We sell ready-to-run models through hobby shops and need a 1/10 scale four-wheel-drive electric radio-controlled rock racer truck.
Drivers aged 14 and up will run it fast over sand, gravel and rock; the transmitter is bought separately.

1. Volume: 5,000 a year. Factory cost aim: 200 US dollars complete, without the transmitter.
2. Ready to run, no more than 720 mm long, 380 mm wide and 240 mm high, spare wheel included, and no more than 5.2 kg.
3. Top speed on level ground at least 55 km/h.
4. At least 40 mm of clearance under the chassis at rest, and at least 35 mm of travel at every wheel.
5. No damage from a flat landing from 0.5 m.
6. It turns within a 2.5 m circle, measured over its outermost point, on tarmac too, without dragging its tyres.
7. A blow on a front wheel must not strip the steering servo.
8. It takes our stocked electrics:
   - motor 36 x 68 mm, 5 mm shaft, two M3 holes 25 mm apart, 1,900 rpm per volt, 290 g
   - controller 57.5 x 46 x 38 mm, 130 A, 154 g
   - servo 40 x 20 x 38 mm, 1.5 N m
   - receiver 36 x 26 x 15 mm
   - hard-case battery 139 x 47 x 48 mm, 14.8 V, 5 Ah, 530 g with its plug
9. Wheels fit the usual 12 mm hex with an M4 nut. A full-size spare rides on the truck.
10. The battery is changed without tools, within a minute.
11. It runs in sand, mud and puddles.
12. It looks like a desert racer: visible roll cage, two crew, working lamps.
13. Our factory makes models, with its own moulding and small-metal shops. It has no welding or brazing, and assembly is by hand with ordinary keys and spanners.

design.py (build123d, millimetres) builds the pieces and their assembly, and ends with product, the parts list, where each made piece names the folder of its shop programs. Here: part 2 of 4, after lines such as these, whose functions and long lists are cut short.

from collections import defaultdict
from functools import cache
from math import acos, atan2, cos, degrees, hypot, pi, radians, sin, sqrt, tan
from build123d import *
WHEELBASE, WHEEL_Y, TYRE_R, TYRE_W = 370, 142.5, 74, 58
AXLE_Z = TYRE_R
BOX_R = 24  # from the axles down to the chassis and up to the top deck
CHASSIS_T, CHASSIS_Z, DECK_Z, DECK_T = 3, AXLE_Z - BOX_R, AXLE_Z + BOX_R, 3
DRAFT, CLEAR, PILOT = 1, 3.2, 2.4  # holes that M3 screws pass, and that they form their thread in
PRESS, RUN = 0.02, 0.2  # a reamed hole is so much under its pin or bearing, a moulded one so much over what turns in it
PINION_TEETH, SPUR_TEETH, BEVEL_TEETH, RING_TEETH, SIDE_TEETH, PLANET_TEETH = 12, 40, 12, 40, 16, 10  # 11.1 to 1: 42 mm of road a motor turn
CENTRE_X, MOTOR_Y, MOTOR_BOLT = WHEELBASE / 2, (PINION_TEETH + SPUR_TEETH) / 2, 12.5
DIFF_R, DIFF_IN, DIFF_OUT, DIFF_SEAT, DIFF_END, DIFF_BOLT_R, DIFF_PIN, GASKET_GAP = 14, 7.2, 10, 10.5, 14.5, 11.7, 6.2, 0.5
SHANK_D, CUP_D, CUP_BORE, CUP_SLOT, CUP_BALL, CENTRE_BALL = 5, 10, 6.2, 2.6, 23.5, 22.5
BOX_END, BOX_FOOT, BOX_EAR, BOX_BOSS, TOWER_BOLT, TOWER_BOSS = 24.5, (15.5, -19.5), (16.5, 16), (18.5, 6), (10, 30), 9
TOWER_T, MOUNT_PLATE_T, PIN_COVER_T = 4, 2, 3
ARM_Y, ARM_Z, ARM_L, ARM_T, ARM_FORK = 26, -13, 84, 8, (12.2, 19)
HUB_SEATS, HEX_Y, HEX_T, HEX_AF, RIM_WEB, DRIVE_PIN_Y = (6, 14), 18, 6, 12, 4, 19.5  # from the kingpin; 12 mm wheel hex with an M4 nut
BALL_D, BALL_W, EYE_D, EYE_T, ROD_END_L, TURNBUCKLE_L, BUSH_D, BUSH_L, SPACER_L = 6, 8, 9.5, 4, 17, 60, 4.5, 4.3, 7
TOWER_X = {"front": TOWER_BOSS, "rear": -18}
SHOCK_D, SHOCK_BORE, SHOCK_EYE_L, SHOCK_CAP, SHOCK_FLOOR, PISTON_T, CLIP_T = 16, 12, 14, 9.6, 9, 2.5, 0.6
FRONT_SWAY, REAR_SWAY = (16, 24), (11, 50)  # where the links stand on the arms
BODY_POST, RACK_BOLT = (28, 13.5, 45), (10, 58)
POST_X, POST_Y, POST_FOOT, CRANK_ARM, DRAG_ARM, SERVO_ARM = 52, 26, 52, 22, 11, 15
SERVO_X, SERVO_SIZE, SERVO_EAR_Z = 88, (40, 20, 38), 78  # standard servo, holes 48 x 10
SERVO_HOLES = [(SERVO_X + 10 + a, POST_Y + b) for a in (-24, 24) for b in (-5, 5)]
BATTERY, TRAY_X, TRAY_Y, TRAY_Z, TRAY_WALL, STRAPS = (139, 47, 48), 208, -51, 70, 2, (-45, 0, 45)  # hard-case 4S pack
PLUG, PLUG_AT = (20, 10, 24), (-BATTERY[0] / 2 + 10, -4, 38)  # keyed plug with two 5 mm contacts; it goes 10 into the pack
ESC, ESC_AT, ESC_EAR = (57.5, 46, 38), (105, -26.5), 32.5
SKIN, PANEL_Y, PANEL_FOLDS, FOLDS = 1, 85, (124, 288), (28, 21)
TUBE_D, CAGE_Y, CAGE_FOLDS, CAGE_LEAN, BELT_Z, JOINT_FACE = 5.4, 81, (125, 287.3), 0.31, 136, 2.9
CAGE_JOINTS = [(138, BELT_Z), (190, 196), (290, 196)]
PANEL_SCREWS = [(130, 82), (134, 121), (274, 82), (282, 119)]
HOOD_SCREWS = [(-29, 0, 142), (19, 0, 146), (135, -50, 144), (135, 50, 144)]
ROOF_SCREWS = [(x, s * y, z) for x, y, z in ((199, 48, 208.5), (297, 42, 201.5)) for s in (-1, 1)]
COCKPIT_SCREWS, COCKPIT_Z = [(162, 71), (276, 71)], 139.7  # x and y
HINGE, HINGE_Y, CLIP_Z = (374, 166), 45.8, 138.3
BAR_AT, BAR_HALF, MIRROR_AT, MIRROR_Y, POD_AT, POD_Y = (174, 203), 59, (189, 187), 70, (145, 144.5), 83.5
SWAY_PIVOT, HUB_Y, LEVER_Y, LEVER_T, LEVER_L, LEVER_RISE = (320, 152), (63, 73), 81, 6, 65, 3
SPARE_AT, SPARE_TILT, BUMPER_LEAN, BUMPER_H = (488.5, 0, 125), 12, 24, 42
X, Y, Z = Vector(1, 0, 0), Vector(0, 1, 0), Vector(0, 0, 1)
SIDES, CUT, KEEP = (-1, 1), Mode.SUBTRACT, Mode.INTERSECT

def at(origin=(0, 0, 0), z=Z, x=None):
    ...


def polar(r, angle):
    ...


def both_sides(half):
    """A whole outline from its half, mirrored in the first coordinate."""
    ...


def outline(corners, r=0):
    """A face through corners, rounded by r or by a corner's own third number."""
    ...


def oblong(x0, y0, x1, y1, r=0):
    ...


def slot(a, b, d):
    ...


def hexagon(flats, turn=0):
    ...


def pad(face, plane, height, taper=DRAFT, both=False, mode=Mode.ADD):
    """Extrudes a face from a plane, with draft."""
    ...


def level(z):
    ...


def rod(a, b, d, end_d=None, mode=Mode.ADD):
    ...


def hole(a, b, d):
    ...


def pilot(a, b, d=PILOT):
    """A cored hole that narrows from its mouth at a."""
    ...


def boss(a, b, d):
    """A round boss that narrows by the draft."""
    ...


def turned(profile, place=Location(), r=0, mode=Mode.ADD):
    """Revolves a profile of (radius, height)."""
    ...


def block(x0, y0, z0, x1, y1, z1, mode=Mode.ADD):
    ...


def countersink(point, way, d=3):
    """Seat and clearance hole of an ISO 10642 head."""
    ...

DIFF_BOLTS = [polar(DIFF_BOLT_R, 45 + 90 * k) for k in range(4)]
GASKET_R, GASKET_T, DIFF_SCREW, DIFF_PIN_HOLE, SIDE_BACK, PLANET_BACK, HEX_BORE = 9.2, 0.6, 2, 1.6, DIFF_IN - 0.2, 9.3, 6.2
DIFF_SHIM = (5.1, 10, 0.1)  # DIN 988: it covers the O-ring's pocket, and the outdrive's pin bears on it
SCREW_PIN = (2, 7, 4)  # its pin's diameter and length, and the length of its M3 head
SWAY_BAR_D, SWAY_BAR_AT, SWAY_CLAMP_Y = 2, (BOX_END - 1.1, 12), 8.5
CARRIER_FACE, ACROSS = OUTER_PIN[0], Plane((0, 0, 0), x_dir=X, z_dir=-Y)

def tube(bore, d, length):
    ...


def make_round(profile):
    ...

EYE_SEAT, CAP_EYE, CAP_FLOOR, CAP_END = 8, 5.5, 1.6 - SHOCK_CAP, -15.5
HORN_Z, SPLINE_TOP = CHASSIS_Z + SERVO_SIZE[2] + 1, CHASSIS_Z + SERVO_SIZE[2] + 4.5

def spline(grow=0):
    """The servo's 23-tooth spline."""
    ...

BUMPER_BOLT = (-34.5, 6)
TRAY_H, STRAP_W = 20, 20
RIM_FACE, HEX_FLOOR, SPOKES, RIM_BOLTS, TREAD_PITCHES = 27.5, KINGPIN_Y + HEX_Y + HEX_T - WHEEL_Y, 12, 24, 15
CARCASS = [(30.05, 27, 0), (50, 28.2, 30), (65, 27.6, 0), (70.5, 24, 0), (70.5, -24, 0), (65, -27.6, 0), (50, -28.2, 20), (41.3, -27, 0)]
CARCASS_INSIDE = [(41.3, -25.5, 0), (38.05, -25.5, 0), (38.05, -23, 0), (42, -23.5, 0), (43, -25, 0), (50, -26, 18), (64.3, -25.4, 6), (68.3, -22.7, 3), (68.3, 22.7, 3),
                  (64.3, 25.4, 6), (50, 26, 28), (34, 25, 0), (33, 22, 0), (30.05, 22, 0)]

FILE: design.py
def make_rim():
    seat = HEX_FLOOR + RIM_WEB
    with BuildPart() as part:
        turned([(25.2, RIM_FACE), (29.9, RIM_FACE), (30, 22), (32, 22), (32.2, 18), (37.7, -8), (38, -25.5), (41, -25.5), (41, -RIM_FACE), (36, -RIM_FACE),
                (35.6, -8.3), (30, 17.5), (27.5, 20), (24.5, 22), (24.5, 25)])
        turned([(2.1, seat), (5.8, seat), (6.5, 9), (14.5, 25.5), (16.3, 25.5), (16.5, 22), (15.5, 22), (8.9, 9), (8.7, HEX_FLOOR - 5), (2.1, HEX_FLOOR - 5)])
        with BuildPart(mode=Mode.PRIVATE) as spoke:
            pad(outline([(14.5, -1.6), (26, -2.2), (26, 2.2), (14.5, 1.6)]), level(22), 2.5, 8)
            pad(oblong(7.5, -1, 33, 1), level(22), -13)
            turned([(7.9, 9), (15, 23), (15.5, 25), (27, 25), (27, 22), (31, 17.8), (32.8, 9)], mode=KEEP)
        with PolarLocations(0, SPOKES):
            add(spoke.part)
        with PolarLocations(0, 6, 15):  # scallops in the dish
            rod((5.7, 0, 10.5), (11.6, 0, 24), 5.2, 3.6, CUT)
        with PolarLocations(27.5, RIM_BOLTS):
            add(Solid.make_cylinder(1, 1, level(RIM_FACE - 1)), mode=CUT)
        pad(hexagon(HEX_AF + 0.12), level(HEX_FLOOR), -5, -0.6, mode=CUT)
    return part.part


def make_tyre():
    """Mud-terrain tread: long and short shoulder lugs, siped centre blocks and stone ejectors between the lugs."""
    lugs = [[(-4.8, 13), (1, 10.8), (5, 14.5), (4.4, 32), (-4.4, 32)], [(-4.6, 16.5), (4.8, 15), (4.2, 32), (-4.2, 32)]]
    blocks = [[(-6.3, 0), (-1, -3.2), (6, 0.5), (4, 7.5), (-3.5, 8)], [(-7, 5), (0.5, 6), (7, 4), (8, 9.5), (0, 13.3), (-6.5, 11.5)]]
    sipes = [[(-3, 0), (-2.2, -0.5), (1.8, 5.6), (1, 6.1)], [(-5, 8.2), (5, 7.2), (5, 8.2), (-5, 9.2)]]
    with BuildPart(mode=Mode.PRIVATE) as band:
        turned([(54, 27), (56, TYRE_W / 2), (69, TYRE_W / 2), (TYRE_R, 24.5, 8), (TYRE_R, -14), (69.4, -14), (69.4, 23.3), (64.6, 26.5)])
    with BuildPart(mode=Mode.PRIVATE) as pitch:
        for k, (lug, middle, sipe) in enumerate(zip(lugs, blocks, sipes)):
            outward = Vector(polar(1, k * 180 / TREAD_PITCHES))
            plane = Plane(outward * 53, x_dir=Z.cross(outward), z_dir=outward)
            pad(outline(lug), plane.offset(6 * k), 23, 0)
            pad(outline(middle), plane, 23, 0)
            pad(outline(sipe), plane.offset(19.5), 4, 0, mode=CUT)
            pad(oblong(6.7, 16, 7.9, 22), plane, 18.6, 0)
        add(band.part, mode=KEEP)
    with BuildPart() as part:
        turned(CARCASS + CARCASS_INSIDE)
        with PolarLocations(0, TREAD_PITCHES):
            add([pitch.part, pitch.part.rotate(Axis.X, 180).rotate(Axis.Z, 180 / TREAD_PITCHES)])
    return part.part


def make_foam():
    return make_round([(38, -22.5), (60, -24), (68.2, -17.5), (68.2, 17.5), (60, 24), (38.5, 24), (37.9, -8)])


# ================================================================ Cage
def bars(*runs, d=TUBE_D, beads=True):
    """Round bars through runs of points, with a bead at every corner."""
    corners = {tuple(point) for run in runs for point in run if beads}
    add([Solid.make_sphere(d / 2 + 0.2, corner).rotate(Axis(corner.origin, (1, 2, 3)), 40) for corner in map(Plane, sorted(corners))]
        + [Solid.make_cylinder(d / 2, (Vector(b) - a).length, Plane(a, z_dir=Vector(b) - a)) for run in runs for a, b in zip(run, run[1:])])


def cage_y(x, z):
    """The cage's side leans in toward nose, tail and roof."""
    return CAGE_Y - max(0, tan(radians(FOLDS[0])) * (CAGE_FOLDS[0] - x), tan(radians(FOLDS[1])) * (x - CAGE_FOLDS[1]), CAGE_LEAN * (z - BELT_Z))


@cache
def make_cage_side(side):
    if side > 0:
        return mirror(make_cage_side(-1), Plane.XZ)
    node = lambda x, z, y=None: Vector(x, -(cage_y(x, z) if y is None else y), z)
    run = lambda *points: [node(*point) for point in points]
    (front, rear), (cowl, brow, hoop), door, sill, tail = CAGE_FOLDS, CAGE_JOINTS, (181, BELT_Z), PANEL_SCREWS[0][1], (365, 147)
    lugs = [(point, CAGE_Y - 2.8, PANEL_Y - SKIN, 6.4, PILOT) for point in PANEL_SCREWS]
    lugs += [(point, cage_y(*point) - 3, cage_y(*point) + JOINT_FACE, 7.6, CLEAR) for point in CAGE_JOINTS]
    lugs += [(BAR_AT, BAR_HALF, BAR_HALF + 9, 8, CLEAR), (MIRROR_AT, MIRROR_Y - 9, MIRROR_Y, 6.8, CLEAR), (POD_AT, POD_Y - 9, POD_Y - 1.5, 6.6, PILOT),
             (SWAY_PIVOT, *HUB_Y, 11, 7.1 + RUN), (HINGE, HINGE_Y + 0.15, HINGE_Y + 4.15, 9, BUSH_D + RUN)]
    with BuildPart() as part:
        bars(run((60, 127), (front, 127), cowl, door, (rear, BELT_Z), (rear, sill), (front, sill), (76, sill)),
             run(cowl, brow, (240, 200), hoop, (330.5, 189.5), (355, 179), HINGE), run((rear, BELT_Z), hoop), run((rear, 100), (347, 112), tail, HINGE))
        bars(run((76, sill), (60, 127)), run(door, brow), run((rear, BELT_Z), tail), run(cowl, (front, sill), door, (rear, sill)), run(BAR_AT, (BAR_AT[0], 177.5)),
             run((SWAY_PIVOT[0], 140.5), SWAY_PIVOT, (355, 179)), run(PANEL_SCREWS[3], (rear, PANEL_SCREWS[3][1])), d=TUBE_D - 0.8, beads=False)
        for point, inner, outer, d, _ in lugs:
            for y in (inner, outer):
                boss(node(*point), node(*point, y), d)
        for x, y in COCKPIT_SCREWS:
            pad(oblong(x - 3.2, BELT_Z - 2.4, x + 3.2, COCKPIT_Z - SKIN + 0.05, 1), ACROSS.offset(CAGE_Y), y - 3.5 - CAGE_Y, 0.6)
            hole((x, -y, BELT_Z - 5), (x, -y, COCKPIT_Z), PILOT)
        for point, inner, outer, d, bore in lugs:
            r = min(d, 7.8) / 2 + 0.15  # with a flat seat at both ends
            seats = [(0, inner - 5), (r, inner - 5), (r, inner), (bore / 2, inner), (bore / 2, outer), (r, outer), (r, outer + 5), (0, outer + 5)]
            turned(seats, at(node(*point, 0), -Y), mode=CUT)
        for point in CAGE_JOINTS:
            countersink(node(*point, cage_y(*point) + JOINT_FACE), Y)
    return part.part


def make_cage_top():
    (cowl, low), (brow, high), (hoop, _) = CAGE_JOINTS
    posts = [(x, y, low, z) for x, y, z in HOOD_SCREWS] + [(x, y, high, z) for x, y, z in ROOF_SCREWS]
    with BuildPart() as part:
        for x, z in CAGE_JOINTS:
            end = cage_y(x, z) - 3
            rod((x, -end, z), (x, end, z), TUBE_D)
            for s in SIDES:
                rod((x, s * (end - 11), z), (x, s * end, z), 6.6)
        for s in SIDES:
            bars([(cowl, s * 62, low), (BODY_POST[0], s * 25, low), (-29, s * 11, low)], [(cowl + 3, s * 32, low), (brow - 3, s * 3.5, high)],
                 [(brow, s * 9, high), (hoop, s * 30, high)], d=TUBE_D - 0.8)
        rod((-29, -11, low), (-29, 11, low), TUBE_D - 1.2)
        pad(oblong(15, -24, 35, 24, 2), level(low), 1.5, both=True)
        for x, y, z, top in posts:
            boss((x, y, z), (x, y, top - SKIN), 7)
            boss((x, y, z), (x, y, z - 2.9), 7)
            if z == high:
                pad(oblong(x - 8, y - 2, x, y + 2), level(z), 1.5, both=True)
        for s in SIDES:
            pad(slot((BODY_POST[0] - 0.3, s * BODY_POST[1]), (BODY_POST[0] + 0.3, s * BODY_POST[1]), 6.4), level(low), 3, 0, both=True, mode=CUT)
            for x, z in CAGE_JOINTS:
                pilot((x, s * (cage_y(x, z) - 3), z), (x, s * (cage_y(x, z) - 14), z))
        for x, y, z, top in posts:
            pilot((x, y, top - SKIN), (x, y, z - 3))
    return part.part


def make_front_body_mount():
    x, y, z = BODY_POST
    face, shoulder = TOWER_X["front"] + TOWER_T, BELT_Z - 1.5 - AXLE_Z
    with BuildPart() as part:
        pad(oblong(x - 1.5, -y, x + 1.5, y), level(z), 3, both=True)
        for s in SIDES:
            rod((face, s * y, z), (x, s * y, z), 6.6)
            boss((x, s * y, z), (x, s * y, z - 3.5), 9.4)
            turned([(0, z), (4.7, z), (4.4, shoulder), (3, shoulder), (2.7, shoulder + 17, 2.4), (0, shoulder + 17)], Pos(x, s * y))
            rod((x, s * y, z - 3.5), (x, s * y, shoulder - 2), 5, 4.2, CUT)
            pilot((face, s * y, z), (face + 9, s * y, z))
            hole((x - 4, s * y, CLIP_Z - AXLE_Z), (x + 4, s * y, CLIP_Z - AXLE_Z), 1.4)
    return part.part


def make_rear_body_mount():
    """It also spaces the rear tower from the gearbox."""
    x, top, face = WHEELBASE - HINGE[0], HINGE[1] - AXLE_Z, TOWER_X["rear"] + TOWER_T
    with BuildPart() as part:
        rod((x, -HINGE_Y, top), (x, HINGE_Y, top), TUBE_D)
        for s in SIDES:
            for a, b, d in ((HINGE_Y - 9, HINGE_Y, 6.8), (12, 20, 5.7)):
                rod((x, s * a, top), (x, s * b, top), d)
            for (y, z), start in ((TOWER_BOLT, 0), (RACK_BOLT, x + 3)):
                for end in (start, face):
                    boss((x, s * y, z), (end, s * y, z), 7.6)
            for a, b in ((TOWER_BOLT, RACK_BOLT), (RACK_BOLT, (34, top))):
                rod((x, s * a[0], a[1]), (x, s * b[0], b[1]), TUBE_D - 0.6)
        rod((x, -RACK_BOLT[0], RACK_BOLT[1]), (x, RACK_BOLT[0], RACK_BOLT[1]), TUBE_D - 1)
        for s in SIDES:
            rod((0, s * TOWER_BOLT[0], TOWER_BOLT[1]), (face, s * TOWER_BOLT[0], TOWER_BOLT[1]), CLEAR, CLEAR + 0.3, CUT)
            pilot((face, s * RACK_BOLT[0], RACK_BOLT[1]), (x + 3, s * RACK_BOLT[0], RACK_BOLT[1]))
            pilot((x, s * HINGE_Y, top), (x, s * (HINGE_Y - 9), top))
    return part.part


SPARE, RACK_AT = Pos(*SPARE_AT) * Rot(0, SPARE_TILT, 0), Pos(WHEELBASE - TOWER_X["rear"], 0, AXLE_Z)
SPARE_ON_RACK = RACK_AT.inverse() * SPARE
RACK_LEG, RACK_LEG_T = (BOX_END + TOWER_X["rear"], SWAY_CLAMP_Y, SWAY_BAR_AT[1] + 5), 4  # its seat on the gearbox cover's two pads


def make_spare_rack():  # one ribbed arm from the rear tower to the spare wheel's hex, and a leg that props the tower on the gearbox
    floor, under, side_view = HEX_FLOOR - 5, -TYRE_W / 2 - 2, Plane(SPARE_ON_RACK * ACROSS.location)
    low, high = (tuple(side_view.to_local_coords(Vector(1, 0, z)))[:2] for z in (TOWER_BOLT[1] - 3, RACK_BOLT[1] + 3))
    leg_x, leg_y, leg_z = RACK_LEG
    seat, back, heel = leg_x - 0.07, leg_x + RACK_LEG_T + 0.07, TOWER_BOLT[1] - 4
    with BuildPart() as part:
        pad(outline([low, high, (-78, under), (-6, under), (-6, floor), (6, floor), (6, under - 12), (-80, under - 12)]), side_view, 6.5, both=True)
        for pocket in ([(-89.5, under - 10), (-95, under + 15), (-79.5, under - 2.5), (-47, under - 2.5), (-47, under - 9.5), (-80, under - 9.5)],
                       [(-44, under - 9.5), (-44, under - 2.5), (-3.5, under - 2.5), (-3.5, floor - 7), (3.5, floor - 7), (3.5, under - 9.5)]):
            for s in SIDES:
                pad(outline(pocket), side_view.offset(s * 1.3), s * 6, -DRAFT, mode=CUT)
        leg = [(0.3, heel), (1.5, heel - 3.5, 1), (seat, leg_z + 3.3), (seat, leg_z - 6), (back, leg_z - 6), (back, leg_z + 5.5, 2), (4.07, heel, 1)]
        pad(outline([(-1, heel), *leg, (4.07, RACK_BOLT[1] + 4), (-1, RACK_BOLT[1] + 4)]), ACROSS, 14, 0.6, both=True)
        pad(outline([(3, heel + 2), (back - 2, leg_z), (back, leg_z), (24, heel - 2)]), ACROSS, 1.3, 0, both=True)  # gusset
        block(-2, -20, 0, 0, 20, 80, CUT)
        pad(hexagon(HEX_AF), Plane(SPARE_ON_RACK).offset(floor - 1), 6, 0)
        with Locations(SPARE_ON_RACK):
            pilot(Z * HEX_FLOOR, Z * (floor - 5.5), 3.2)
        for y, z in (TOWER_BOLT, RACK_BOLT):
            for s in SIDES:
                hole((0, s * y, z), (4.1, s * y, z), CLEAR)
        for s in SIDES:
            hole((seat, s * leg_y, leg_z), (back, s * leg_y, leg_z), CLEAR)
    return part.part

BUMPER_FACE = Plane((BUMPER_BOLT[0], 0, CHASSIS_Z + 7), x_dir=Y, z_dir=(cos(radians(BUMPER_LEAN)), 0, sin(radians(BUMPER_LEAN))))


def make_bumper():
    point = lambda y, up: BUMPER_FACE.from_local_coords((y, up, 0))
    x, y = BUMPER_BOLT
    with BuildPart() as part:
        rod(point(-25, BUMPER_H), point(25, BUMPER_H), TUBE_D)
        for s in SIDES:
            bars([point(s * 17, BUMPER_H), point(s * 27, 17), point(s * 10.5, 1)], d=TUBE_D - 0.8)
        pad(outline(both_sides([(10, 0), (26, 17), (21, 31)])), BUMPER_FACE, 1.2, 30, both=True)
        for across in (-10, 0, 10):
            pad(slot((across, 13), (across, 24), 3), BUMPER_FACE, 1.3, -30, both=True, mode=CUT)
        with BuildPart():  # two ribs pass a knock on to the gearbox
            for s in SIDES:
                pad(oblong(s * 4, AXLE_Z - 7, s * 6, AXLE_Z + 4), Plane.YZ.offset(-46), 46 - BOX_R - 0.2, 0.6)
            split(bisect_by=BUMPER_FACE)
        for s in SIDES:
            rod((x, s * y, CHASSIS_Z), (x, s * y, CHASSIS_Z + 9.5), 7)
            pilot((x, s * y, CHASSIS_Z), (x, s * y, CHASSIS_Z + 7.6))
    return part.part


# ================================================================ Sway bars
LEVER_HEX, TORSION_D, TORSION_HALF, TORSION_FLAT = 5.6, 2, HUB_Y[0] + 4, 6
FLAT_W, FLAT_T = 1.96 * TORSION_D, 0.4 * TORSION_D


def make_sway_lever():
    """Both faces are alike, so that it serves either side."""
    with BuildPart() as part:
        pad(outline([(0, -4.8), (LEVER_L, -3.4), (LEVER_L, 3.4), (0, 4.8)]), Plane.XY, LEVER_T / 2 - 0.3, both=True)
        for s in SIDES:
            for x, d in ((0, 11), (LEVER_L, 7.6)):
                boss((x, 0, 0), (x, 0, s * LEVER_T / 2), d)
            for x in (10, 27, 44):
                pad(slot((x, 0), (x + 11, 0), 4), level(s * 1), s * 2, 0, mode=CUT)
        pad(hexagon(LEVER_HEX + 0.05), Plane.XY, 4, 0, both=True, mode=CUT)
        hole((LEVER_L, 0, -4), (LEVER_L, 0, 4), CLEAR)
    return part.part


def make_sway_hub():
    """z runs outward from its flange. The torsion bar's flat end is pressed into it, and is captive between the two hubs."""
    journal, neck = HUB_Y[1] - HUB_Y[0] + 0.2, LEVER_Y - LEVER_T / 2 - HUB_Y[0]
    with BuildPart() as part:
        turned([(0, -2), (4.5, -2), (4.5, -0.1), (3.55, -0.1), (3.45, journal), (3.3, neck), (0, neck)])
        pad(hexagon(LEVER_HEX), level(neck), LEVER_T - 0.1, 0.5)
        pilot(Z * (neck + LEVER_T), Z * 6.5, 2)
        block(-FLAT_W / 2, 0.03 - FLAT_T / 2, -2, FLAT_W / 2, FLAT_T / 2 - 0.03, 4, CUT)
    return part.part


def make_rear_sway_bar():  # a straight torsion bar with hammered ends
    root, flat = TORSION_HALF - TORSION_FLAT, oblong(-FLAT_W / 2, -FLAT_T / 2, FLAT_W / 2, FLAT_T / 2)
    round_half = root - 1.2 * TORSION_D
    with BuildPart() as part:
        rod(Z * -round_half, Z * round_half, TORSION_D)
        for s in SIDES:
            pad(flat, level(s * root), s * TORSION_FLAT, 0)
            add(Solid.make_loft([(level(s * root) * flat).outer_wire(), Wire.make_circle(TORSION_D / 2, level(s * round_half))], ruled=True))
    return part.part


LEVER_WAY = Vector(cos(radians(LEVER_RISE)), 0, sin(radians(LEVER_RISE)))
LINK_TOP = Vector(SWAY_PIVOT[0], LEVER_Y - (LEVER_T + BALL_W) / 2, SWAY_PIVOT[1]) + LEVER_WAY * LEVER_L
LINK_FOOT = Vector(WHEELBASE - REAR_SWAY[0], ARM_Y + REAR_SWAY[1], AXLE_Z + ARM_Z)
SWAY_LINK_L = (LINK_TOP - LINK_FOOT).length


def make_sway_link():
    """Its two eyes stand at right angles."""
    with BuildPart() as part:
        pad(outline([(6, -1.8), (16, -3.2), (SWAY_LINK_L - 4, -3.5), (SWAY_LINK_L - 4, 3.5), (16, 3.2), (6, 1.8)]), Plane.XY, 1.6, both=True)
        pad(outline([(4, -1.8), (9, -1.8), (9, 1.8), (4, 1.8)]), Plane.XY, 1.7, both=True)
        for place in (at(z=Y), Pos(SWAY_LINK_L, 0)):
            turned(tube(EYE_SEAT - 0.06, 11, EYE_T), place * Pos(0, 0, -EYE_T / 2))
    return part.part


SWAY_BENDS = [(-SWAY_BAR_AT[0], 16, SWAY_BAR_AT[1]), (2, 38, SWAY_BAR_AT[1]), (5, ARM_Y + FRONT_SWAY[1], 3.5), (12, ARM_Y + FRONT_SWAY[1], 3.5)]
SWAY_PATH, SWAY_BEND_R = [Vector(x, -y, z) for x, y, z in reversed(SWAY_BENDS)] + [Vector(p) for p in SWAY_BENDS], 4


def make_front_sway_bar():
    with BuildPart() as part:
        with BuildLine() as path:
            FilletPolyline(SWAY_PATH, radius=SWAY_BEND_R)
        with BuildSketch(Plane(SWAY_PATH[0], z_dir=X)):
            Circle(SWAY_BAR_D / 2)
        sweep(path=path.wire())
    return part.part


SWAY_TIP = [(0, 0.3), (1.1, 0.3), (1.1, -3.6), (2, -3.6), (1.9, 8.5), (0, 8.5)]  # glued on each end of the front bar; the link slides on it


def make_drop_link():
    top = SWAY_BENDS[-1][2] - ARM_Z
    with BuildPart() as part:
        pad(outline([(-3.5, -3.4, 3), (3.5, -3.4, 3), (4.3, top + 4.3, 4), (-4.3, top + 4.3, 4)]), Plane.XY, 1.5, both=True)
        hole(Z * -2, Z * 2, CLEAR)
        for s in SIDES:
            rod((0, top, 0), (0, top, s * 1.5), 4.3, 5.2, CUT)
    return part.part


def make_sway_clamp():
    with BuildPart() as part:
        pad(slot((0, -6), (0, 0), 6.4), Plane.XY, 2.5)
        hole((0, 0, 0), Z * 2.5, CLEAR)
    return part.part


# ================================================================ Body panels; a solid is the outer skin, or with inset=SKIN the tool it is formed over
def rounded_top(part, r, steep=0.5):
    """Rounds the edge between a panel's top and its flanks."""
    faces = [f for f in part.faces() if f.normal_at().Z > -0.5]
    top = {e for f in faces if abs(f.normal_at().Y) < 0.02 and f.normal_at().Z > steep for e in f.edges()}
    flank = {e for f in faces if not (abs(f.normal_at().Y) < 0.02 and f.normal_at().Z > steep) and f.normal_at().Z > 0.02 for e in f.edges()}
    fillet(list(top & flank), r)


def recess(corners, r, floor, inset, height=9, lean=20):
    """A sunken field with leaning walls; floor is its plane."""
    face = Face(outline(corners, r).outer_wire().offset_2d(inset * tan(radians(45 - lean / 2)))) if inset else outline(corners, r)
    pad(face, floor.offset(-inset), height, -lean, mode=CUT)


def dimple(x, y, z, d, inset):
    rod((x, y, z - inset), (x, y, z + 6), d + 1.5 * inset, d + 4 + 2 * inset, CUT)


def slope(x, z, angle):
    return Plane((x, 0, z), x_dir=(cos(radians(angle)), 0, sin(radians(angle))), z_dir=(-sin(radians(angle)), 0, cos(radians(angle))))


NOSE, WING, SCOOP, COWL_Z = slope(-48.5, 121, 66), slope(58, 152, -6.5), slope(-20, 144, 3.4), 151.6
WING_GRILLE, COWL_GRILLE_X, COWL_GRILLE_R, GRILLE_T, GLUE_LINE = [(6, 48.5), (72, 48.5), (64, 79)], 122, 17.5, 1.5, 0.045
HOOD_EDGE = [(-66, 104), (-52, 104), (-20, 132), (5, 134.5), (52, 136), (126, 128), (150, 128)]
ROOF_WINDOW, POST_HOLE = [(289, 198.5), (300, 197.5), (297, 189.5)], 7
ROOF_EDGE = [(170, 203), (186, 203, 9), (193, 199), (240, 203.5, 60), (283, 197, 9), (295, 185), (301, 186), (305.5, 198, 9), (325, 198)]


def below(edge):
    return Solid.extrude(ACROSS.offset(-110) * outline(edge + [(edge[-1][0], edge[0][1] - 30), (edge[0][0], edge[0][1] - 30)]), Y * -220)


@cache
def hood_solid(inset=0):
    chin, brow = (NOSE.from_local_coords((u, 0, -inset)) for u in (-26, 22.2 - 0.6 * inset))
    top = [(brow.X, brow.Z, 5 - inset), (5, 150.5 - inset, 150), (58, 152 - inset, 100), (125.5, 144.3 - inset, 20), (150, 144.3 - inset, 0)]
    half = [(-64, 9.5, 0), (-38, 19.5, 30), (15, 28.2, 40), (PANEL_FOLDS[0], PANEL_Y + 0.9, 8), (155, PANEL_Y + 0.9, 0)]
    plan = outline([(x, s * (y - 1.1 * inset), r) for s in SIDES for x, y, r in half[::s]])
    with BuildPart() as part:
        pad(outline([(chin.X, chin.Z, 0), *top, (150, chin.Z, 0)]), ACROSS, 100, 0, both=True)
        pad(plan, level(153), -60, -5, mode=KEEP)
        rounded_top(part, 3.5 - inset, 0.3)
        add(Solid.make_loft([Wire.make_polygon([(x, s * (y - 0.4 * inset), z - inset) for s in SIDES for x, y in edge[::s]])
                             for z, edge in ((COWL_Z, [(54, 42), (150, 28)]), (COWL_Z - 8, [(54, 44.5), (150, 39)]))], ruled=True))
        recess([(0, -11), (120, -25), (120, 25), (0, 11)], 3, SCOOP, inset, lean=35)
        for s in SIDES:
            recess([(x, s * y) for x, y in WING_GRILLE], 2, WING.offset(-GRILLE_T), inset, 4)
        dimple(COWL_GRILLE_X, 0, COWL_Z - GRILLE_T, 2 * COWL_GRILLE_R + 0.4, inset)
        for x, y, z in HOOD_SCREWS:
            dimple(x, y, z, 9 if x < 0 else 6.4, inset)
    return part.part


def make_hood():
    with BuildPart() as part:
        add(hood_solid())
        add([hood_solid(SKIN), below(HOOD_EDGE)], mode=CUT)
        pad(outline([(x, s * y) for s in SIDES for x, y in [(160, 99), (132, 99), (132, 78), (141, 58), (146, 40)][::s]]), level(100), 60, 0, mode=CUT)
        for x, y, z in HOOD_SCREWS:
            hole((x, y, z - 2), (x, y, z + 1), CLEAR)
        for s in SIDES:
            hole((BODY_POST[0], s * BODY_POST[1], 140), (BODY_POST[0], s * BODY_POST[1], 155), POST_HOLE)
        for plane, studs in ((NOSE, NOSE_STUDS), (level(COWL_Z - GRILLE_T).shift_origin((COWL_GRILLE_X, 0, COWL_Z - GRILLE_T)), COWL_STUDS)):
            for u, v in studs:
                hole(plane.from_local_coords((u, v, -1.5)), plane.from_local_coords((u, v, 0.5)), STUD_D + 0.1)
    return part.part


@cache
def roof_solid(inset=0):
    half, flank = [(179, 0, 200), (194.5, 63.5, 4), (304.5, 61.8, 4)], 0.85 * inset  # the sheet thins on the flanks
    plan = outline([(x + flank * (1 if x < 250 else -1), s * (y - flank), r - flank) for s in SIDES for x, y, r in half[::s][s > 0:]])
    crown = lambda drop: outline([(170, 207.5 - drop, 0), (238, 216.5 - drop, 330), (320, 199 - drop, 0), (320, 180, 0), (170, 180, 0)])
    with BuildPart() as part:
        pad(crown(inset), ACROSS, 90, 0, both=True)
        pad(plan, level(214), -31, -18, mode=KEEP)
        rounded_top(part, 3.5 - inset, 0.6)
        with BuildPart(mode=CUT):
            for s in SIDES:
                corners = [(200, s * 10), (212, s * 42), (255, s * 39), (299, s * 31), (299, s * 8)]
                face = outline(corners, 5)
                pad(Face(face.outer_wire().offset_2d(inset)) if inset else face, level(198), 18, -DRAFT * 5)
            pad(crown(2 + inset), ACROSS, 90, 0, both=True, mode=CUT)
        for x, y, z in ROOF_SCREWS:
            dimple(x, y, z, 10.5, inset)
    return part.part


def make_roof():
    with BuildPart() as part:
        add(roof_solid())
        add([roof_solid(SKIN), below(ROOF_EDGE)], mode=CUT)
        pad(outline(ROOF_WINDOW, 1), ACROSS, 90, 0, both=True, mode=CUT)
        for x, y, z in ROOF_SCREWS:
            hole((x, y, z - 2), (x, y, z + 1), CLEAR)
    return part.part


FLOOR_Z, SEAT_X, SEAT_Y, NECK_Z = 131, 252, 35, 152.1
COCKPIT_PLAN = [(x, s * y) for s in SIDES for x, y in [(149, 66), (156, 76.5), (283, 76.5), (345, 52)][::s]]


def rise(face, top, r, inset):
    """A rounded hump on the cockpit's floor."""
    with BuildPart() as part:
        pad(Face(face.outer_wire().offset_2d(-inset)) if inset else face, level(top - inset), FLOOR_Z - 3 - top, -6)
        fillet(part.faces().sort_by(Axis.Z)[-1].edges(), r - inset)
    return part.part


def limb(a, b, r0, r1, inset):
    a, b = Vector(*a, FLOOR_Z - 0.5), Vector(*b, FLOOR_Z - 0.5)
    rod(a, b, 2 * (r0 - inset - 0.3), 2 * (r1 - inset - 0.3))
    add(Solid.make_sphere(r1 - inset, Plane(b)))


@cache
def cockpit_solid(inset=0):
    """Dash, console, two figures in their seats, and the rear shelf with its two drums."""
    with BuildPart() as part:
        pad(oblong(140, -85, 355, 85), level(COCKPIT_Z - inset), -25, 0)
        recess([(168, -64), (268, -64), (268, 64), (168, 64)], 5, level(FLOOR_Z), inset, 12)
        humps = [(oblong(155, -22, 167, 58, 3), 146, 2.5), (oblong(154, -58, 166, -27, 5), 153, 4.5), (slot((178, -48), (178, -32), 5), 151, 2.2),
                 (oblong(164, -8, 236, 8, 3), 138, 2), (slot((186, 0), (194, 0), 9), 141, 3), (outline([(284, -68), (350, -44), (350, 44), (284, 68)], 4), 145, 2.5)]
        for y in (-SEAT_Y, SEAT_Y):
            humps += [(slot((SEAT_X, y - 11), (SEAT_X, y + 11), 27), NECK_Z, 9), (slot((272, y - 7), (272, y + 7), 7), 170, 3.2),
                      (oblong(SEAT_X, y - 20, 274, y + 20, 3), 149, 2.6), (Face(Wire.make_circle(12, Plane((302, y * 0.63, 0)))), 157, 2.5)]
        add([rise(face, top, r, inset) for face, top, r in humps])
        for y, elbow, hand in ((-47, (214, -51), (182, -51)), (-23, (214, -22), (182, -29)), (47, (220, 51), (203, 45)), (23, (222, 22), (205, 25))):
            limb((SEAT_X - 2, y), elbow, 12.5, 10, inset)
            limb(elbow, hand, 9.6, 8, inset)
        for x in (215, 227):
            dimple(x, 0, 136.5, 6.5, inset)
    return part.part


def make_cockpit():
    with BuildPart() as part:
        add(cockpit_solid())
        add(cockpit_solid(SKIN), mode=CUT)
        pad(outline(COCKPIT_PLAN, 3), level(FLOOR_Z - 2), 50, 0, mode=KEEP)
        for s in SIDES:
            for x, y in (*COCKPIT_SCREWS, (SEAT_X, SEAT_Y)):
                hole((x, s * y, FLOOR_Z), (x, s * y, NECK_Z + 1), CLEAR)
    return part.part


VISOR = [(-7, 11, 1), (-3, 16, 1), (-4, 19, 1)]


def make_helmet():
    with BuildPart() as part:
        turned([(0, 0), (14.2, 0), (13.7, 29, 13), (0, 29)])
        add(Solid.make_cone(11.5, 9.4, 10, Plane((-5.5, 0, 0))))  # chin guard
        turned([(0, 0), (12, 0), (11.6, 26.8, 11), (0, 26.8)], mode=CUT)
        with BuildPart(mode=CUT):  # visor
            pad(outline([(-20, 11), *VISOR, (-20, 19)]), ACROSS, 20, 0, both=True)
            turned([(0, 0), (13.5, 0), (13, 28.3, 12.3), (0, 28.3)], mode=CUT)
        rod((0, 0, 0), Z * 27.5, 5.6, 6.2)
        rod((0, 0, 0), Z * 18, PILOT, PILOT - 0.35, CUT)
    return part.part


BEND_R, SILL_Z, DOOR_Z = 3, 76, 138
SIDE_PANEL = {"front": [(0, SILL_Z), (59, 77, 6), (81, 136), (0, DOOR_Z)], "rear": [(0, SILL_Z), (52, 84, 3), (76, 156, 2), (0, DOOR_Z)]}  # from the fold, and height
SIDE_GRILLE = {"front": [(4, 125), (63, 125), (51, 81), (10, 81)], "rear": [(6, 131), (69, 149), (49, 89), (6, 82)]}
SIDE_STUDS = {"front": [(9, 121), (57.5, 121), (48, 85), (14.5, 85)], "rear": [(9.5, 128), (63, 143.5), (46.5, 92), (9.5, 86.5)]}
SIDE_WINDOW = {"front": [(14, 118), (52, 118), (45, 89), (17, 89)], "rear": [(14, 124), (57, 136), (44, 96), (14, 91)]}
DOOR_GRILLE, DOOR_GRILLE_R, NOTCH = (146, 114), 9.5, (205, 8)
STUD_D, STUD_HOLE, NOSE_STUDS, COWL_STUDS = 3.2, 3.6, [(u, s * v) for u, v in ((15.5, 10.3), (-8, 6.6)) for s in SIDES], [polar(15, 60 + 120 * k) for k in range(3)]
DOOR_STUDS = [polar(7.2, 30 + 120 * k) for k in range(3)]


def facet(side, end):
    """The middle plane of a side panel's folded end; x runs away from the fold, y up."""
    k = end == "rear"
    way = Vector(SIDES[k] * cos(radians(FOLDS[k])), -side * sin(radians(FOLDS[k])), 0)
    return Plane((PANEL_FOLDS[k], side * (PANEL_Y - SKIN / 2), 0), x_dir=way, z_dir=way.cross(Z))


def fold_start(k):
    return (BEND_R + SKIN / 2) * tan(radians(FOLDS[k] / 2))


def make_side_panel(side):
    door, ends = ACROSS.offset(-side * (PANEL_Y - SKIN / 2)), [PANEL_FOLDS[0] + fold_start(0), PANEL_FOLDS[1] - fold_start(1)]
    with BuildPart() as part:
        pad(oblong(ends[0], SILL_Z, ends[1], DOOR_Z), door, SKIN / 2, 0, both=True)
        for k, end in enumerate(SIDE_PANEL):
            centre = Vector(ends[k], side * (PANEL_Y - SKIN - BEND_R), 0)
            section = Plane.YZ.offset(ends[k]) * oblong(side * PANEL_Y, SILL_Z, side * (PANEL_Y - SKIN), DOOR_Z)
            add(Solid.revolve(section, FOLDS[k], Axis(centre, Z * -side * SIDES[k])))
            face = outline([(max(p[0], fold_start(k)), *p[1:]) for p in SIDE_PANEL[end]]) - outline(SIDE_WINDOW[end], 3)
            pad(face - [Pos(p) * Face(Wire.make_circle(STUD_HOLE / 2)) for p in SIDE_STUDS[end]], facet(side, end), SKIN / 2, 0, both=True)
        holes = [(*p, CLEAR) for p in PANEL_SCREWS] + [(DOOR_GRILLE[0] + u, DOOR_GRILLE[1] + v, STUD_HOLE) for u, v in DOOR_STUDS] + [(NOTCH[0], SILL_Z, 2 * NOTCH[1])]
        for x, z, d in holes:
            hole(door.from_local_coords((x, z, -1)), door.from_local_coords((x, z, 1)), d)
    return part.part


def grille(edge, fields, cell, studs=(), dots=()):
    """A mesh plate with both faces alike: the studs behind it sit in the panel's holes. cell: "hex" or "diamond"."""
    shape, across, up = (hexagon(2.8), 3.3, 3.8) if cell == "hex" else (outline([(2.6, 0), (0, 2.6), (-2.6, 0), (0, -2.6)]), 3.4, 6.8)
    box, openings = edge.bounding_box(), []
    for i in range(round(box.min.X / across), round(box.max.X / across) + 1):
        for j in range(round(box.min.Y / up), round(box.max.Y / up) + 1):
            spot = Vector(i * across, (j + i % 2 / 2) * up)
            if all((spot - Vector(stud)).length > 3.6 for stud in studs):
                openings += [(Pos(spot) * shape) & field for field in fields if field.is_inside(spot)]
    with BuildPart() as part:
        pad(edge - openings, level(-GRILLE_T / 2), GRILLE_T, 0)
        for x, y in studs:
            rod((x, y, -GRILLE_T / 2 - 0.8), (x, y, GRILLE_T / 2 + 0.8), STUD_D)
        for x, y in dots:
            hole((x, y, -1), (x, y, 1), 1.2)
    return part.part


def disc(r):
    return Face(Wire.make_circle(r))


def make_nose_grille():
    return grille(outline([(19, -14), (19, 14), (-11.5, 9), (-11.5, -9)], 3), [outline([(16.5, -11), (16.5, 11), (-9, 6.8), (-9, -6.8)])], "hex", NOSE_STUDS)


def make_cowl_grille():
    return grille(disc(COWL_GRILLE_R), [disc(COWL_GRILLE_R - 2)], "hex", COWL_STUDS)


def make_door_grille():
    return grille(disc(DOOR_GRILLE_R), [disc(DOOR_GRILLE_R - 1.5)], "hex", DOOR_STUDS)


def inset_face(corners, by):
    return Face(outline(corners).outer_wire().offset_2d(-by, Kind.INTERSECTION))


def make_wing_grille():
    return grille(Face(outline(WING_GRILLE, 2).outer_wire().offset_2d(-0.2)), [inset_face(WING_GRILLE, 2.2)], "hex")


def make_side_grille(end):
    corners, studs = SIDE_GRILLE[end], SIDE_STUDS[end]
    if end == "front":
        fields = [inset_face([studs[0], studs[k], studs[k + 1]], 2) for k in (1, 2)]
    else:
        fields = [inset_face([a, b, (30, 112)], 1.2) for a, b in zip(studs, studs[1:] + studs[:1])]
    dots = [tuple(Vector(a) + (Vector(b) - Vector(a)) * k / 5)[:2] for a, b in [*zip(studs, studs[1:] + studs[:1]), (studs[0], studs[2])] for k in range(1, 5)]
    return grille(outline(corners, 5), fields, "diamond", studs, dots if end == "front" else ())


# ================================================================ Lamps and mirrors; z points forward
BAR_BOARD, POD_BOARD, BOARD_T = (99, 6.4), (12.4, 14), 1
BAR_LEDS, POD_LEDS = [(11.5 * k, 0) for k in range(-4, 5)], [(a * 3.3, b * 3.7) for a in SIDES for b in SIDES]
BAR_PAD, POD_PAD = (38.5, 1.1), (-4.6, 1.1)  # where the two leads are soldered: along the board, and to either side
BAR_FLOOR, POD_LEDGE, POD_DROP, BAR_BOARD_R, POD_BOARD_R = 0.5, -5, (12, 17.5), 0.5, 1.5


def make_light_bar():
    a, b = BAR_BOARD[0] / 2 + 0.3, BAR_BOARD[1] / 2 + 0.2
    with BuildPart() as part:
        pad(oblong(-a - 4.5, -b - 1.8, a + 4.5, b + 1.8, 1), Plane.XY, 4, both=True)
        rod(X * -BAR_HALF, X * BAR_HALF, 6.6)
        pad(oblong(-a, -b, a, b), level(BAR_FLOOR), 4, -DRAFT, mode=CUT)
        pad(oblong(-a + 6, -b, a - 6, b), level(BAR_FLOOR - 2), -3, -DRAFT, mode=CUT)
        for s in SIDES:
            for x, _ in BAR_LEDS:
                block(x + 4.5, s * (b + 1.1), 3, x + 7, s * (b + 2), 4, CUT)
            pilot((s * BAR_HALF, 0, 0), (s * (a + 1), 0, 0))
        hole((BAR_PAD[0], 0, -4), (BAR_PAD[0], 0, 1), 4.5)  # for the lead
    return part.part


def make_lamp_pod():  # housing, yoke and foot in one piece
    back, down = POD_DROP
    with BuildPart() as part:
        pad(oblong(-7.8, -8.7, 7.8, 8.7, 3), level(-back), back - 1)
        for s in SIDES:
            pad(oblong(s * 7, -9.5, s * 8.9, 2.5, 0.8), level(-back), 7)
            rod((s * 8, 0, -8.5), (s * 9.8, 0, -8.5), 3.4)
        pad(oblong(-8.2, -10.2, 8.2, -8), level(-back), 6.9)
        pad(outline([(-9, -back), (-9, -6), (-down, -back + 4.4), (-down - 4.4, -back), (-down, -back - 4.4), (-down + 4.4, -back)]), Plane.YZ, 1.5, 0, both=True)
        pad(oblong(-6.4, -7.2, 6.4, 7.2, 1.5), level(POD_LEDGE), -back - POD_LEDGE, -0.6, mode=CUT)
        pad(oblong(-5.6, -6.5, 5.6, 6.4, 0.5), level(POD_LEDGE), 1.2, mode=CUT)
        for x, y in POD_LEDS:
            rod((x, y, -4), (x, y, -1), 4.8, 5.8, CUT)
        hole((-2, -down, -back), (2, -down, -back), CLEAR)
    return part.part


def make_board(size, r):
    with BuildPart() as part:
        pad(oblong(-size[0] / 2, -size[1] / 2, size[0] / 2, size[1] / 2, r), Plane.XY, BOARD_T, 0)
    return part.part

def make_mirror():
    """x runs outward from its foot."""
    centre = 15.3
    with BuildPart() as part:
        turned([(0, 3), (4, 3), (7.6, 1), (7.7, 0), (7.6, -1.5), (6.4, -1.5), (6.2, -0.5), (0, -0.5)], Pos(centre, 0))
        rod((0, 0, 0), X * 8.8, 6)
        rod(X * 2, X * 4.5, 7)
        for k in range(5):
            pad(Pos(centre, 0) * outline([polar(2.8, 72 * k), polar(6.4, 72 * k - 20), polar(6.4, 72 * k + 20)]), level(1), 3, 0, mode=CUT)
        hole((centre, 0, 1.5), (centre, 0, 3), 2.6)
        pilot((0, 0, 0), X * 7.6)
    return part.part


# ================================================================ Bought parts
EYE_WASHER = (3.2, 9, 0.8)  # ISO 7093 M3: wider than an eye bearing, so that an eye can't slip off it


def make_screw(d, length, flat=False):
    """ISO 7380 button head or ISO 10642 countersunk head."""
    r, tip = d / 2, [(0, -length), (0.38 * d, -length), (d / 2, 0.12 * d - length)]
    with BuildPart() as part:
        if flat:
            turned(tip + [(r, -0.62 * d), (1.12 * d, 0), (0, 0)])
        else:
            turned(tip + [(r, 0), (0.95 * d, 0), (0.95 * d, 0.1 * d), (0.7 * d, 0.42 * d, 0.6 * d), (0.4 * d, 0.55 * d), (0, 0.55 * d)])
        pad(hexagon(d * 2 / 3), level(0 if flat else 0.55 * d), -0.35 * d, 0, mode=CUT)
    return part.part


def make_set_screw():
    with BuildPart() as part:
        turned([(0, -3), (1.15, -3), (1.5, -2.65), (1.5, 0), (0, 0)])
        pad(hexagon(1.5), Plane.XY, -1.2, 0, mode=CUT)
    return part.part


def make_screw_pin():
    """The origin is the middle of its shoulder."""
    d, length, head = SCREW_PIN
    with BuildPart() as part:
        turned([(0, -length), (0.4 * d, -length), (d / 2, 0.1 * d - length), (d / 2, 0), (1.5, 0), (1.5, head), (0, head)])
        pad(hexagon(1.5), level(head), -2, 0, mode=CUT)
    return part.part


def make_nut(d, flats, height, total):
    with BuildPart() as part:
        pad(hexagon(flats), Plane.XY, height, 0)
        rod((0, 0, 0), Z * total, flats - 0.4)
        hole((0, 0, 0), Z * total, d)
    return part.part


def make_wheel_nut():  # its flange spreads the load on the nylon rim
    with BuildPart() as part:
        turned([(2, 0), (5, 0), (5, 0.6), (3.3, 1.2), (2, 1.2)])
        add(Pos(0, 0, 0.6) * make_nut(4, 7, 3.2, 5))
    return part.part


def make_pin(d, length):
    return make_round([(0, 0), (0.4 * d, 0), (d / 2, 0.1 * d), (d / 2, length - 0.1 * d), (0.4 * d, length), (0, length)])


def make_race(size, outer):
    bore, d, width = size
    return make_round(tube(bore + 0.45 * (d - bore), d, width) if outer else tube(bore, bore + 0.45 * (d - bore) - 0.1, width))


def make_o_ring(bore, cord):
    with BuildPart() as part:
        Torus((bore + cord) / 2, cord / 2)
    return part.part


def make_e_clip():
    with BuildPart() as part:
        turned(tube(2.3, 6, CLIP_T))
        pad(outline([(0, -0.95), (1, -0.95), (3.2, -1.6), (3.2, 1.6), (1, 0.95), (0, 0.95)]), Plane.XY, CLIP_T, 0, mode=CUT)
    return part.part


WIDE_LIPS = (0.18, 1)  # a wide-angle ball link, for the tie rods' swing at full bump


def ball_seat(undercut=0.35, lip=1.4):
    r = BALL_D / 2 + 0.03
    throat, mouth = r - undercut, r - undercut + 1.05
    Sphere(r, mode=CUT)
    turned([(0, -3), (mouth, -3), (throat, -lip), (throat, lip), (mouth, 3), (0, 3)], mode=CUT)


def make_rod_end(length, *lips):
    with BuildPart() as part:
        rod(Z * -EYE_T / 2, Z * EYE_T / 2, EYE_D)
        turned([(0, 3), (1.8, 3), (3.2, 7), (3.2, length), (0, length)], at(z=X))
        ball_seat(*lips)
        hole(X * length, X * (length - 8), 3)
    return part.part


def make_eye_bearing():
    with BuildPart() as part:
        rod(Z * -EYE_T / 2, Z * EYE_T / 2, EYE_SEAT)
        ball_seat()
    return part.part


def make_pivot_ball():
    with BuildPart() as part:
        Sphere(BALL_D / 2)
        rod(Z * -BALL_W / 2, Z * BALL_W / 2, 4.2)
        hole(Z * -BALL_W, Z * BALL_W, 3.1)
    return part.part


def make_turnbuckle():
    with BuildPart() as part:
        rod(Z * -TURNBUCKLE_L / 2, Z * TURNBUCKLE_L / 2, 3)
        turned([(0, -18), (1.75, -18), (1.75, 18), (0, 18)])
        pad(hexagon(4.5), Plane.XY, 3, 0, both=True)
    return part.part


def make_motor():
    """Size 3668: M3 holes 25 apart; the shaft points along -z from the face."""
    with BuildPart() as part:
        turned([(2.55, 0), (17.5, 0), (18, 0.5), (18, 67), (17, 68), (0, 68), (0, 10), (2.55, 10)])
        block(-7, 15, 58, 7, 20, 68)
        for s in SIDES:
            hole((0, s * MOTOR_BOLT, 0), (0, s * MOTOR_BOLT, 6), 3)
    return part.part


def make_motor_shaft():
    with BuildPart() as part:
        rod(Z * 9.9, Z * -15, SHANK_D)
        block(2, -3, -15, 3, 3, -1, CUT)
    return part.part


def make_servo():
    length, width, height = SERVO_SIZE
    with BuildPart() as part:
        pad(oblong(-10, -width / 2, length - 10, width / 2, 1.5), level(CHASSIS_Z + 0.5), height - 0.5, 0)
        block(-17.5, -9, SERVO_EAR_Z, length - 2.5, 9, SERVO_EAR_Z + 2.5)
        for x, y in SERVO_HOLES:
            hole((x - SERVO_X, y - POST_Y, CHASSIS_Z), (x - SERVO_X, y - POST_Y, DECK_Z), 3.5)
        hole(Z * (HORN_Z - 7), Z * HORN_Z, 6.1)
    return part.part


def make_servo_shaft():
    with BuildPart() as part:
        rod(Z * (HORN_Z - 6.9), Z * (HORN_Z - 0.5), 6)
        pad(spline(), level(HORN_Z - 0.5), SPLINE_TOP - HORN_Z + 0.5, 0)
        hole(Z * SPLINE_TOP, Z * (SPLINE_TOP - 9), 3)
    return part.part


def make_box(size, r=2):
    with BuildPart() as part:
        Box(*size, align=(Align.CENTER, Align.CENTER, Align.MIN))
        fillet(part.edges().filter_by(Axis.Z), r)
    return part.part


PLUG_PLACE = at(PLUG_AT, -X, Y)


def make_battery():
    with BuildPart() as part:
        add(make_box(BATTERY))
        add(PLUG_PLACE * make_box(PLUG), mode=CUT)
    return part.part


def make_controller():
    with BuildPart() as part:
        add(make_box((*ESC[:2], ESC[2] - 10)))
        pad(oblong(-15, -15, 15, 15, 3), level(ESC[2] - 10), 10, 0)  # fan
        turned(tube(10, 27, 3), Pos(0, 0, ESC[2] - 3), mode=CUT)
        for s in SIDES:
            pad(slot((s * 26, 10), (s * ESC_EAR, 10), 8), Plane.XY, 3, 0)
            hole((s * ESC_EAR, 10, 0), (s * ESC_EAR, 10, 3), CLEAR)
    return part.part


def make_body_clip():
    """An R-clip; its straight leg lies along x through the post."""
    with BuildPart() as part:
        with BuildLine() as path:
            FilletPolyline([(-7, 0), (19, 0), (19, 7), (10, 7), (4.6, 1.9), (0, 4.4), (-4.6, 1.9), (-8, 4)], radius=2.2)
        with BuildSketch(Plane.YZ.offset(-7)):
            Circle(0.6)
        sweep(path=path.wire())
    return part.part


def make_strap():
    a, top = BATTERY[1] / 2, TRAY_WALL + BATTERY[2]
    with BuildPart() as part:
        pad(oblong(-a - 1, -1, a + 1, top + 1, 1), Plane.YZ, STRAP_W / 2, 0, both=True)
        pad(oblong(-a, 0, a, top), Plane.YZ, STRAP_W / 2, 0, both=True, mode=CUT)
    return part.part


# ================================================================ Where each copy goes, what it moves with, and when it is fitted
places, bodies = defaultdict(list), defaultdict(list, frame=[])
joins, joints, loops, couples, stops, springs, bends = [], [], [], [], [], [], []


def put(piece, place, body="frame"):
    places[piece].append(place)
    bodies[body].append(name := f"{piece}-{len(places[piece])}")
    return name


def step(steps, names, way, travel=70, **more):
    steps.append({"put": names, **({"from": way, "travel": travel} if way else {}), **more})


def fit(steps, piece, place, body="frame", way=None, travel=70, **more):
    """One copy and its step; a screw or pin comes along its own axis."""
    step(steps, [name := put(piece, place, body)], None if more else way or Plane(place).z_dir, travel, **more)
    return name


def fit_all(steps, piece, where, body="frame", travel=30):
    step(steps, [put(piece, place, body) for place in where], Plane(where[0]).z_dir, travel)


def fit_group(steps, name, inner, way, travel=150):
    steps += [{"group": name, "steps": inner}, {"put": ["@" + name], "from": way, "travel": travel}]


def fit_bearing(steps, kind, place, outer, inner, way):
    step(steps, names := [put(kind + " bearing outer", place, outer), put(kind + " bearing inner", place, inner)], way, 40)
    return names


def joint(name, kind, on, point, axis, **more):
    joints.append({"name": name, "type": kind, "on": on, "moves": name, "at": point, "axis": axis, **more})


def fit_diff(steps, name, lid, place, case, way):
    """z is the axis, the lid is on +z. Gives the lid gear and the bodies of the two outdrives."""
    inner, body, frame, sides = [], name + " diff", Plane(place), []
    joint(body, "hinge", "frame", frame.origin, frame.z_dir)
    housing = fit(inner, "Diff case", place, body)
    for k, (steps_here, turn) in enumerate(((inner, Rot(180, 0, 0)), (top := [], Rot(0, 0, 0)))):
        end, side = place * turn, f"{name} side {k + 1}"
        out = Plane(end).z_dir
        if k:
            gear = fit(top, lid, place, body)
        fit(steps_here, "Diff O-ring", end * Pos(0, 0, DIFF_IN + 0.9), body, -out)
        fit(steps_here, "Diff shim", end * Pos(0, 0, DIFF_IN - DIFF_SHIM[2]), body, -out)
        fit(steps_here, "Outdrive", end, side)
        fit(steps_here, "Diff pin", end * at((-4, 0, DIFF_PIN), X), side, path=[frame.x_dir * 6.8, out * -30])
        sides.append((side, fit(steps_here, "Side gear", end, side, -out)))
        joint(side, "hinge", body, frame.origin, out)
    spider = []
    fit(spider, "Spider", place, body)
    for k in range(4):
        axis, planet = place * Rot(0, 0, 90 * k) * at(z=X, x=Z) * Rot(0, 0, 180 / PLANET_TEETH), f"{name} planet {k + 1}"
        copy = fit(spider, "Planet", axis, planet)
        joint(planet, "hinge", body, frame.origin, Plane(axis).z_dir)
        if k:
            couples.append({"follows": planet, "drive": sides[0][0], "ratio": -SIDE_TEETH / PLANET_TEETH, "between": [copy, sides[0][1]]})
        else:
            couples.extend({"follows": side, "drive": planet, "ratio": -PLANET_TEETH / SIDE_TEETH, "between": [wheel, copy]} for side, wheel in sides)
    fit_group(inner, name + " spider", spider, frame.z_dir, 40)
    fit(inner, "Gasket", place * Pos(0, 0, DIFF_IN - (GASKET_GAP + GASKET_T) / 2), body)
    fit_group(inner, name + " lid", top, frame.z_dir, 40)
    step(inner, [put("Diff screw", place * Pos(x, y, DIFF_OUT), body) for x, y in DIFF_BOLTS], frame.z_dir)
    for turn in (Rot(180, 0, 0), Rot(0, 0, 0)):
        fit_bearing(inner, "Diff", place * turn * Pos(0, 0, DIFF_SEAT), case, body, Plane(place * turn).z_dir)
    fit_group(steps, body, inner, way)
    return gear, [side for side, _ in sides]


def fit_pin(steps, piece, centre, way, length, host, body):
    joins.append([fit(steps, piece, at(centre - way * length / 2, way), body), host, "press"])


def pin_in_cup(cup_body, body, centre, along, pin):
    """Both ends of a dogbone's pin run in the slots of a cup."""
    loops.extend({"between": [cup_body, body], "at": centre + pin * s * 4, "type": "slot", "along": along, "axis": pin} for s in SIDES)


def fit_eye(steps, kind, place, body, ball, ball_body, way):
    step(steps, names := [put(kind, place, body), put(kind + " ball", ball, ball_body)], way, 30)
    return names[0]


def fit_link(steps, name, a, b, axis, ends, way):
    """A turnbuckle with two rod ends and their balls."""
    inner, along = [], (b - a).normalized()
    fit(inner, "Turnbuckle", at((a + b) / 2, along), name)
    for point, inward, body in ((a, along, ends[0]), (b, -along, ends[1])):
        fit_eye(inner, "Rod end", at(point, axis - inward * axis.dot(inward), inward), name, at(point, axis), body, -inward)
    fit_group(steps, name, inner, way, 60)
    joint(name, "ball", ends[0], a, along, range=[-30, 30])
    loops.append({"between": [name, ends[1]], "at": b, "type": "ball"})
